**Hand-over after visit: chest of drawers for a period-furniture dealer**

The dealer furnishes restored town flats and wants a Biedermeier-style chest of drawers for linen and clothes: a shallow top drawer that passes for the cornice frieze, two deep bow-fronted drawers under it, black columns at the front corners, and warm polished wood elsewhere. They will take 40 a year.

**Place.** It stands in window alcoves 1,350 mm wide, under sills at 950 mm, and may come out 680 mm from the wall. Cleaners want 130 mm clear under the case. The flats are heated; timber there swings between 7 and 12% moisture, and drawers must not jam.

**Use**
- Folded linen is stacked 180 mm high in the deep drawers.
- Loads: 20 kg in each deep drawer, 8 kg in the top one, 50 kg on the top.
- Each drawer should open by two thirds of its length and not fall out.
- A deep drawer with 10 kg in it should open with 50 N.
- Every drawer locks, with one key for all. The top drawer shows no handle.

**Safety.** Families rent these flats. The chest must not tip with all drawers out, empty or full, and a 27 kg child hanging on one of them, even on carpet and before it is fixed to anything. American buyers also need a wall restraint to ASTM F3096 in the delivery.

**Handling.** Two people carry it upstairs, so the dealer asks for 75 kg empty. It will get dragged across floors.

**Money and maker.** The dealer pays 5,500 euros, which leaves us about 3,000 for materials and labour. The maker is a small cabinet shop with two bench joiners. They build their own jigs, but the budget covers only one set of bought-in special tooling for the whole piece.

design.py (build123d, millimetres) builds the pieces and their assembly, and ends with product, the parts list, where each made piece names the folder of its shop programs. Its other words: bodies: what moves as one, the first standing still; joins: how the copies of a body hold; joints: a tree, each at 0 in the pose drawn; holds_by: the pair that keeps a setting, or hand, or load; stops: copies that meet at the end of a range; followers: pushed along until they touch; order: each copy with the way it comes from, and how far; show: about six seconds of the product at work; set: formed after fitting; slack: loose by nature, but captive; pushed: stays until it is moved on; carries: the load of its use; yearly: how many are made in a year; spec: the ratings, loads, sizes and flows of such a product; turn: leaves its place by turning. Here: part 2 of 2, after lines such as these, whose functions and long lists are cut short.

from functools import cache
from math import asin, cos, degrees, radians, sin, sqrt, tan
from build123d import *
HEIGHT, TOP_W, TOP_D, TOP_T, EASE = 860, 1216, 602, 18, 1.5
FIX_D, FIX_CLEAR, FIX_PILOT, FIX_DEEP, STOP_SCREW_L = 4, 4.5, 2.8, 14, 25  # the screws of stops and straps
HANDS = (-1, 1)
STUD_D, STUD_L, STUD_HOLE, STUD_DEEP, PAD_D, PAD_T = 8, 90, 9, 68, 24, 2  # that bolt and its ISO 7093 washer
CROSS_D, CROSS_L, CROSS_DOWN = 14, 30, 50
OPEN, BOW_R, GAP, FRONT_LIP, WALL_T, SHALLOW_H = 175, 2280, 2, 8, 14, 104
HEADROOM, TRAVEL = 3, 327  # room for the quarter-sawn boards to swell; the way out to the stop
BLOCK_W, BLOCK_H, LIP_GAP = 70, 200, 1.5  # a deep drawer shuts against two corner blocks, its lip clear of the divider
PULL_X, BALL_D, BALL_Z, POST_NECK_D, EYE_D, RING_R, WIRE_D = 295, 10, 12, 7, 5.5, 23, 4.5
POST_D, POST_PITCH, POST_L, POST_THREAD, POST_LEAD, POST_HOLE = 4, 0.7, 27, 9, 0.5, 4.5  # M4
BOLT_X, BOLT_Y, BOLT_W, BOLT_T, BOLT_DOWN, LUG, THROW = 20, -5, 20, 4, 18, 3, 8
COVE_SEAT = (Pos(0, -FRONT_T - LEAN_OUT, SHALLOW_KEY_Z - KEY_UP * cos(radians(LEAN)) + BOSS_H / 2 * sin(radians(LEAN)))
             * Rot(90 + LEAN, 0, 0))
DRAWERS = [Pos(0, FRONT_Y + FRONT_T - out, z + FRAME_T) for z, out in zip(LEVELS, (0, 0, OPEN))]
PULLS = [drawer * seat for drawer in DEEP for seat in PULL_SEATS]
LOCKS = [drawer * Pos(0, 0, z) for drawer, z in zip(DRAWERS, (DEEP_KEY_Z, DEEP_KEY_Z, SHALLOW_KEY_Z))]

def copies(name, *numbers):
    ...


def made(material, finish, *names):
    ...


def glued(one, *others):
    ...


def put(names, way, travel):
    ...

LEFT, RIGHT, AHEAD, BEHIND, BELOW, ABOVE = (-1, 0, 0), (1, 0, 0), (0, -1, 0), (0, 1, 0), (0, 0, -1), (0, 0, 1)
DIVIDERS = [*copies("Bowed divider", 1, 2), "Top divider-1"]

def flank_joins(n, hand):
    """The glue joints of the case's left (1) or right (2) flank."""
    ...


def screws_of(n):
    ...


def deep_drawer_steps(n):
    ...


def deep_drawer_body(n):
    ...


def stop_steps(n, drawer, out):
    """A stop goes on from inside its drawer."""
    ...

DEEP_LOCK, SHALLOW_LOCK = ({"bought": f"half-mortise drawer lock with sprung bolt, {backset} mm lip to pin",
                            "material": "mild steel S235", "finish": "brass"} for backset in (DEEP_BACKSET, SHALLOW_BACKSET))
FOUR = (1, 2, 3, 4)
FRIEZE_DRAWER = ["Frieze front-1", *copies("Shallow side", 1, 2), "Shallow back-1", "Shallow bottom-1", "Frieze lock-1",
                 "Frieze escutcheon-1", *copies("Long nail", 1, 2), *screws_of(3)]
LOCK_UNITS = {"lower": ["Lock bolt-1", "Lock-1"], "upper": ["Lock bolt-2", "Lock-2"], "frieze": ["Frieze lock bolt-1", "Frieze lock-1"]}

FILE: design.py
product = {
    "name": "Biedermeier-style commode with ebonized columns",
    "yearly": 40,
    "pieces": {
        **made("plywood", "cherry", "Top", "Bottom", "Left side", "Right side"),  # cherry-faced
        **made("plywood", "pine", "Back", "Dust board", "Deep bottom", "Shallow bottom"),
        **made("cherry", "cherry", "Left frieze", "Right frieze", "Stile", "Top divider", "Bowed divider", "Bowed rail",
               "Long lipping", "Short lipping", "Leg", "Plinth", "Base ring", "Collar", "Capital", "Bow veneer", "Frieze front"),

        **made("maple", "black paint", "Front moulding", "Left moulding", "Right moulding", "Foot cap", "Column shaft"),
        **made("beech", "beech", "Runner", "Kicker"), **made("plywood", "pine", "Guide"),  # waxed by hand when the drawers are fitted
        **made("beech", "beech", "Top strut", "Drawer stop"),
        **made("pine", "cherry", "Bow front", "Deep side", "Shallow side", "Deep back", "Shallow back"),  # quarter-sawn, under tinted shellac
        **made("brass C260", "brass", "Rosette", "Escutcheon", "Frieze escutcheon"),
        "Ring": {"folder": "ring", "material": "brass C260", "finish": "brass", "set": True},
        "Post": {"folder": "post", "material": "brass C360", "finish": "brass", "threads": [
            {"male": True, "d": POST_D, "pitch": POST_PITCH, "from": [0, 0, -POST_L], "to": [0, 0, POST_THREAD - POST_L]}]},
        **made("plywood", "pine", "Closing stop"),
        "Lock": DEEP_LOCK, "Lock bolt": {**DEEP_LOCK, "finish": "steel"},
        "Frieze lock": SHALLOW_LOCK, "Frieze lock bolt": {**SHALLOW_LOCK, "finish": "steel"},
        "Key": {"bought": "pipe key, sold with the locks", "material": "mild steel S235", "finish": "steel"},
        "Dowel": {"bought": "beech dowel 8 x 30", "material": "beech", "finish": "beech"},
        "Nail": {"bought": "round-head brass nail 1.4 x 12", "material": "brass C260", "finish": "brass"},
        "Long nail": {"bought": "round-head brass nail 1.4 x 16", "material": "brass C260", "finish": "brass"},
        "Lock screw": {"bought": "WOOD 3x16"}, "Wave washer": {"bought": "DIN137 M4"}, "Nut": {"bought": "DIN1587 M4"},
        "Washer": {"bought": "large plain washer 4.3 x 12 x 1, ISO 7093", "material": "mild steel S235", "finish": "zinc steel"},
        "Spacer": {"bought": "round spacer 4.3 x 8 x 5", "material": "brass C360", "finish": "brass"},
        "Leg bolt": {"bought": "ISO4017 M8x90"}, "Strap screw": {"bought": "WOOD 4x16"},
        "Stop screw": {"bought": "countersunk wood screw 4 x 25, hexalobular socket T20", "material": "mild steel S235", "finish": "zinc steel",
                       "threads": [{"male": True, "d": FIX_D, "pitch": -1.8, "from": [0, 0, -FIX_D / 2], "to": [0, 0, -STOP_SCREW_L]}]},
        "Leg washer": {"bought": "large plain washer 8.4 x 24 x 2, ISO 7093", "material": "mild steel S235", "finish": "zinc steel"},
        "Cross dowel": {"bought": "cross dowel M8, 14 x 30", "material": "mild steel S235", "finish": "zinc steel", "threads": [
            {"male": False, "d": STUD_D, "pitch": 1.25, "from": [0, 0, -CROSS_D / 2], "to": [0, 0, CROSS_D / 2]}]},
        "Wall strap": {"bought": "furniture anti-tip strap 25 x 200 to ASTM F3096, with its wall screw and plug",
                       "material": "PA6", "finish": "black plastic", "grams": 40},
    },
    "bodies": {
        "case": ["Bottom-1"],
        "lower drawer": deep_drawer_body(1),
        "upper drawer": deep_drawer_body(2),
        "frieze drawer": FRIEZE_DRAWER,
        "key": ["Key-1"],
        **{f"{level} bolt": unit[:1] for level, unit in LOCK_UNITS.items()},
        **{f"ring {k}": [f"Ring-{k}"] for k in FOUR},
    },
    "joins": [
        *flank_joins(1, "Left"), *flank_joins(2, "Right"),
        *glued("Top-1", *copies("Top strut", 1, 2, 3)), *glued("Front moulding-1", "Left moulding-1", "Right moulding-1"),
        *glued("Bottom-1", "Front moulding-1", "Bowed rail-1", "Back-1", *copies("Leg", *FOUR)),
        *[join for k in FOUR for join in glued(f"Dowel-{18 + k}", f"Leg-{k}", f"Foot cap-{k}") + glued(f"Leg-{k}", f"Foot cap-{k}")],
        *[join for n in (1, 2) for end in ("Bow front", "Deep back") for join in glued(f"{end}-{n}", *copies("Deep side", 2 * n - 1, 2 * n))],
        *[join for n in (1, 2) for join in glued(f"Bow front-{n}", f"Bow veneer-{n}") + glued(DIVIDERS[n], f"Dust board-{n}")],
        *[join for end in ("Frieze front-1", "Shallow back-1") for join in glued(end, *copies("Shallow side", 1, 2))],
        # each bottom's rear tongue is glued in its groove, so that a blow at the stops cannot part them
        *glued("Shallow back-1", "Shallow bottom-1"), *[[f"Deep back-{n}", f"Deep bottom-{n}", "glue"] for n in (1, 2)],
        # the nails are driven into pilot holes
        *[[f"Nail-{k}", f"Bow front-{(k + 1) // 2}", "press"] for k in FOUR],
        *[[nail, "Frieze front-1", "press"] for nail in copies("Long nail", 1, 2)],
    ],
    "joints": [
        *[{"name": name, "type": "slide", "on": "case", "moves": name, "at": at.position, "axis": AHEAD,
           "range": [-out, TRAVEL - out]}
          for name, at, out in zip(("lower drawer", "upper drawer", "frieze drawer"), DRAWERS, (0, 0, OPEN))],
        # at 90 the key also draws out, and it then works the two lower bolts in the same way
        {"name": "key", "type": "hinge", "on": "frieze drawer", "moves": "key", "at": LOCKS[2].position, "axis": AHEAD},
        *[{"name": f"{level} bolt", "type": "slide", "on": f"{level} drawer", "moves": f"{level} bolt", "axis": ABOVE,
           "at": (at * Pos(BOLT_X, BOLT_Y)).position, "range": [0, THROW], "holds_by": LOCK_UNITS[level]}  # by its own spring and notches
          for level, at in zip(LOCK_UNITS, LOCKS)],
        *[{"name": f"ring {k}", "type": "hinge", "on": "lower drawer" if k < 3 else "upper drawer", "moves": f"ring {k}",
           "at": (at * Pos(0, 0, BALL_Z)).position, "axis": -Plane(at).x_dir, "slack": True} for k, at in zip(FOUR, PULLS)],
    ],
    "stops": [
        *[{"joint": "lower drawer", "at": 0, "between": ["Deep back-1", stop]} for stop in copies("Closing stop", 1, 2)],
        *[{"joint": "upper drawer", "at": 0, "between": ["Deep back-2", stop]} for stop in copies("Closing stop", 3, 4)],
        {"joint": "frieze drawer", "at": -OPEN, "between": ["Frieze front-1", "Top divider-1"]},
        {"joint": "lower drawer", "at": TRAVEL, "between": ["Deep back-1", "Drawer stop-1"]},
        {"joint": "upper drawer", "at": TRAVEL, "between": ["Deep back-2", "Drawer stop-2"]},
        *[{"joint": "frieze drawer", "at": TRAVEL - OPEN, "between": ["Shallow back-1", stop]} for stop in copies("Drawer stop", 3, 4)],
        *[{"joint": f"{level} bolt", "at": at, "between": unit} for level, unit in LOCK_UNITS.items() for at in (0, THROW)],
    ],
    "followers": [{"joint": "frieze bolt", "between": ["Frieze lock bolt-1", "Key-1"], "pushed": True}],
    "order": [
        {"put": ["Bottom-1"]},
        put(copies("Leg", *FOUR), BELOW, 40), put(copies("Cross dowel", *FOUR), BEHIND, 60),
        put(copies("Leg washer", *FOUR), ABOVE, 20), put(copies("Leg bolt", *FOUR), ABOVE, 100),
        put(copies("Dowel", 19, 20, 21, 22), BELOW, 40), put(copies("Foot cap", *FOUR), BELOW, 40),
        put("Front moulding-1", AHEAD, 40), put("Left moulding-1", LEFT, 40), put("Right moulding-1", RIGHT, 40),
        put(["Bowed rail-1", *copies("Dowel", *range(1, 7), *range(23, 27))], ABOVE, 40),
        {"group": "carcass", "steps": [
            {"put": ["Left side-1"]},
            put(copies("Runner", 1, 3), RIGHT, 40), put(copies("Bowed divider", 1, 2), RIGHT, 100),
            put(copies("Runner", 2, 4), RIGHT, 100), put("Right side-1", RIGHT, 40),
            put(copies("Stile", 1, 2), AHEAD, 100), put(copies("Guide", *FOUR), BEHIND, 500)]},
        put("@carcass", ABOVE, 60),
        *[put(copies(name, 1, 2), ABOVE, 600) for name in ("Plinth", "Base ring", "Column shaft", "Collar", "Capital")],
        put("Top divider-1", ABOVE, 40),
        put(copies("Dowel", *range(7, 13)), ABOVE, 50), put(["Left frieze-1", "Right frieze-1"], ABOVE, 40),
        put(copies("Runner", 5, 6), BEHIND, 500),
        put(copies("Dust board", 1, 2), BEHIND, 500), put("Back-1", ABOVE, 700), put(copies("Dowel", *range(13, 19)), ABOVE, 50),

        {"group": "top", "steps": [
            {"put": ["Top-1"]}, put("Long lipping-1", AHEAD, 20), put("Long lipping-2", BEHIND, 20),
            put("Short lipping-1", LEFT, 20), put("Short lipping-2", RIGHT, 20), put(copies("Top strut", 1, 2, 3), BELOW, 20)]},
        put("@top", ABOVE, 50), put(copies("Kicker", 1, 2), AHEAD, 600),
        *[{"put": copies("Closing stop", n, n + 2), "path": [[-hand * BLOCK_W, 0, 0], [0, -600, 0]]} for n, hand in zip((1, 2), HANDS)],
        put(copies("Wall strap", 1, 2), BEHIND, 30), put(copies("Strap screw", *FOUR), BEHIND, 40),
        {"group": "lower drawer", "steps": deep_drawer_steps(1)}, put("@lower drawer", AHEAD, 600),
        *stop_steps(1, [*deep_drawer_body(1), "Lock bolt-1", *copies("Ring", 1, 2)], TRAVEL),
        {"group": "upper drawer", "steps": deep_drawer_steps(2)}, put("@upper drawer", AHEAD, 600),
        *stop_steps(2, [*deep_drawer_body(2), "Lock bolt-2", *copies("Ring", 3, 4)], TRAVEL),
        {"group": "frieze drawer", "steps": [
            {"put": ["Frieze front-1"]},
            put("Frieze escutcheon-1", Plane(COVE_SEAT).z_dir, 60), put(copies("Long nail", 1, 2), Plane(COVE_SEAT).z_dir, 60),
            put(["Frieze lock-1", "Frieze lock bolt-1"], BEHIND, 30), put(screws_of(3), BEHIND, 30),
            put("Shallow bottom-1", BEHIND, 30), put("Shallow back-1", BEHIND, 30),
            put("Shallow side-1", LEFT, 100), put("Shallow side-2", RIGHT, 100)]},
        put("@frieze drawer", AHEAD, 450),

        *[step for n in (3, 4) for step in stop_steps(n, [*FRIEZE_DRAWER, "Frieze lock bolt-1"], TRAVEL - OPEN)],
        {**put("Key-1", AHEAD, 80), "turn": {"at": LOCKS[2].position, "axis": AHEAD, "angle": 90}},
    ],
    "show": [
        {"move": {"frieze drawer": -OPEN}, "seconds": 1},
        {"move": {"key": 270, "ring 3": 70, "ring 4": 70}, "seconds": 0.8},
        {"move": {"upper drawer": 280, "ring 1": 70, "ring 2": 70}, "seconds": 1},
        {"move": {"upper drawer": 0, "lower drawer": 280}, "seconds": 1},
        {"move": {"lower drawer": 0, "ring 3": 0, "ring 4": 0}, "seconds": 1},
        {"move": {"key": 0, "ring 1": 0, "ring 2": 0}, "seconds": 0.8},
        {"move": {"frieze drawer": 0}, "seconds": 1},
    ],
    "carries": [{"on": ["Top-1"], "newtons": 500}, {"on": ["Deep bottom-1"], "newtons": 200},
                {"on": ["Deep bottom-2"], "newtons": 200}, {"on": ["Shallow bottom-1"], "newtons": 80}],
    "spec": {"size": [TOP_W, None, HEIGHT], "work": [{"drive": "key", "by": "finger", "out": "frieze bolt", "travel": THROW, "newtons": 10}],
             "loads": [{"on": "Ring-1", "newtons": 150, "way": BELOW, "at": (PULLS[0] * Pos(0, -2 * RING_R, BALL_Z)).position},
                       {"on": "Post-1", "newtons": 150, "way": AHEAD}, {"on": "Key-1", "newtons": 150, "way": AHEAD}]},
}
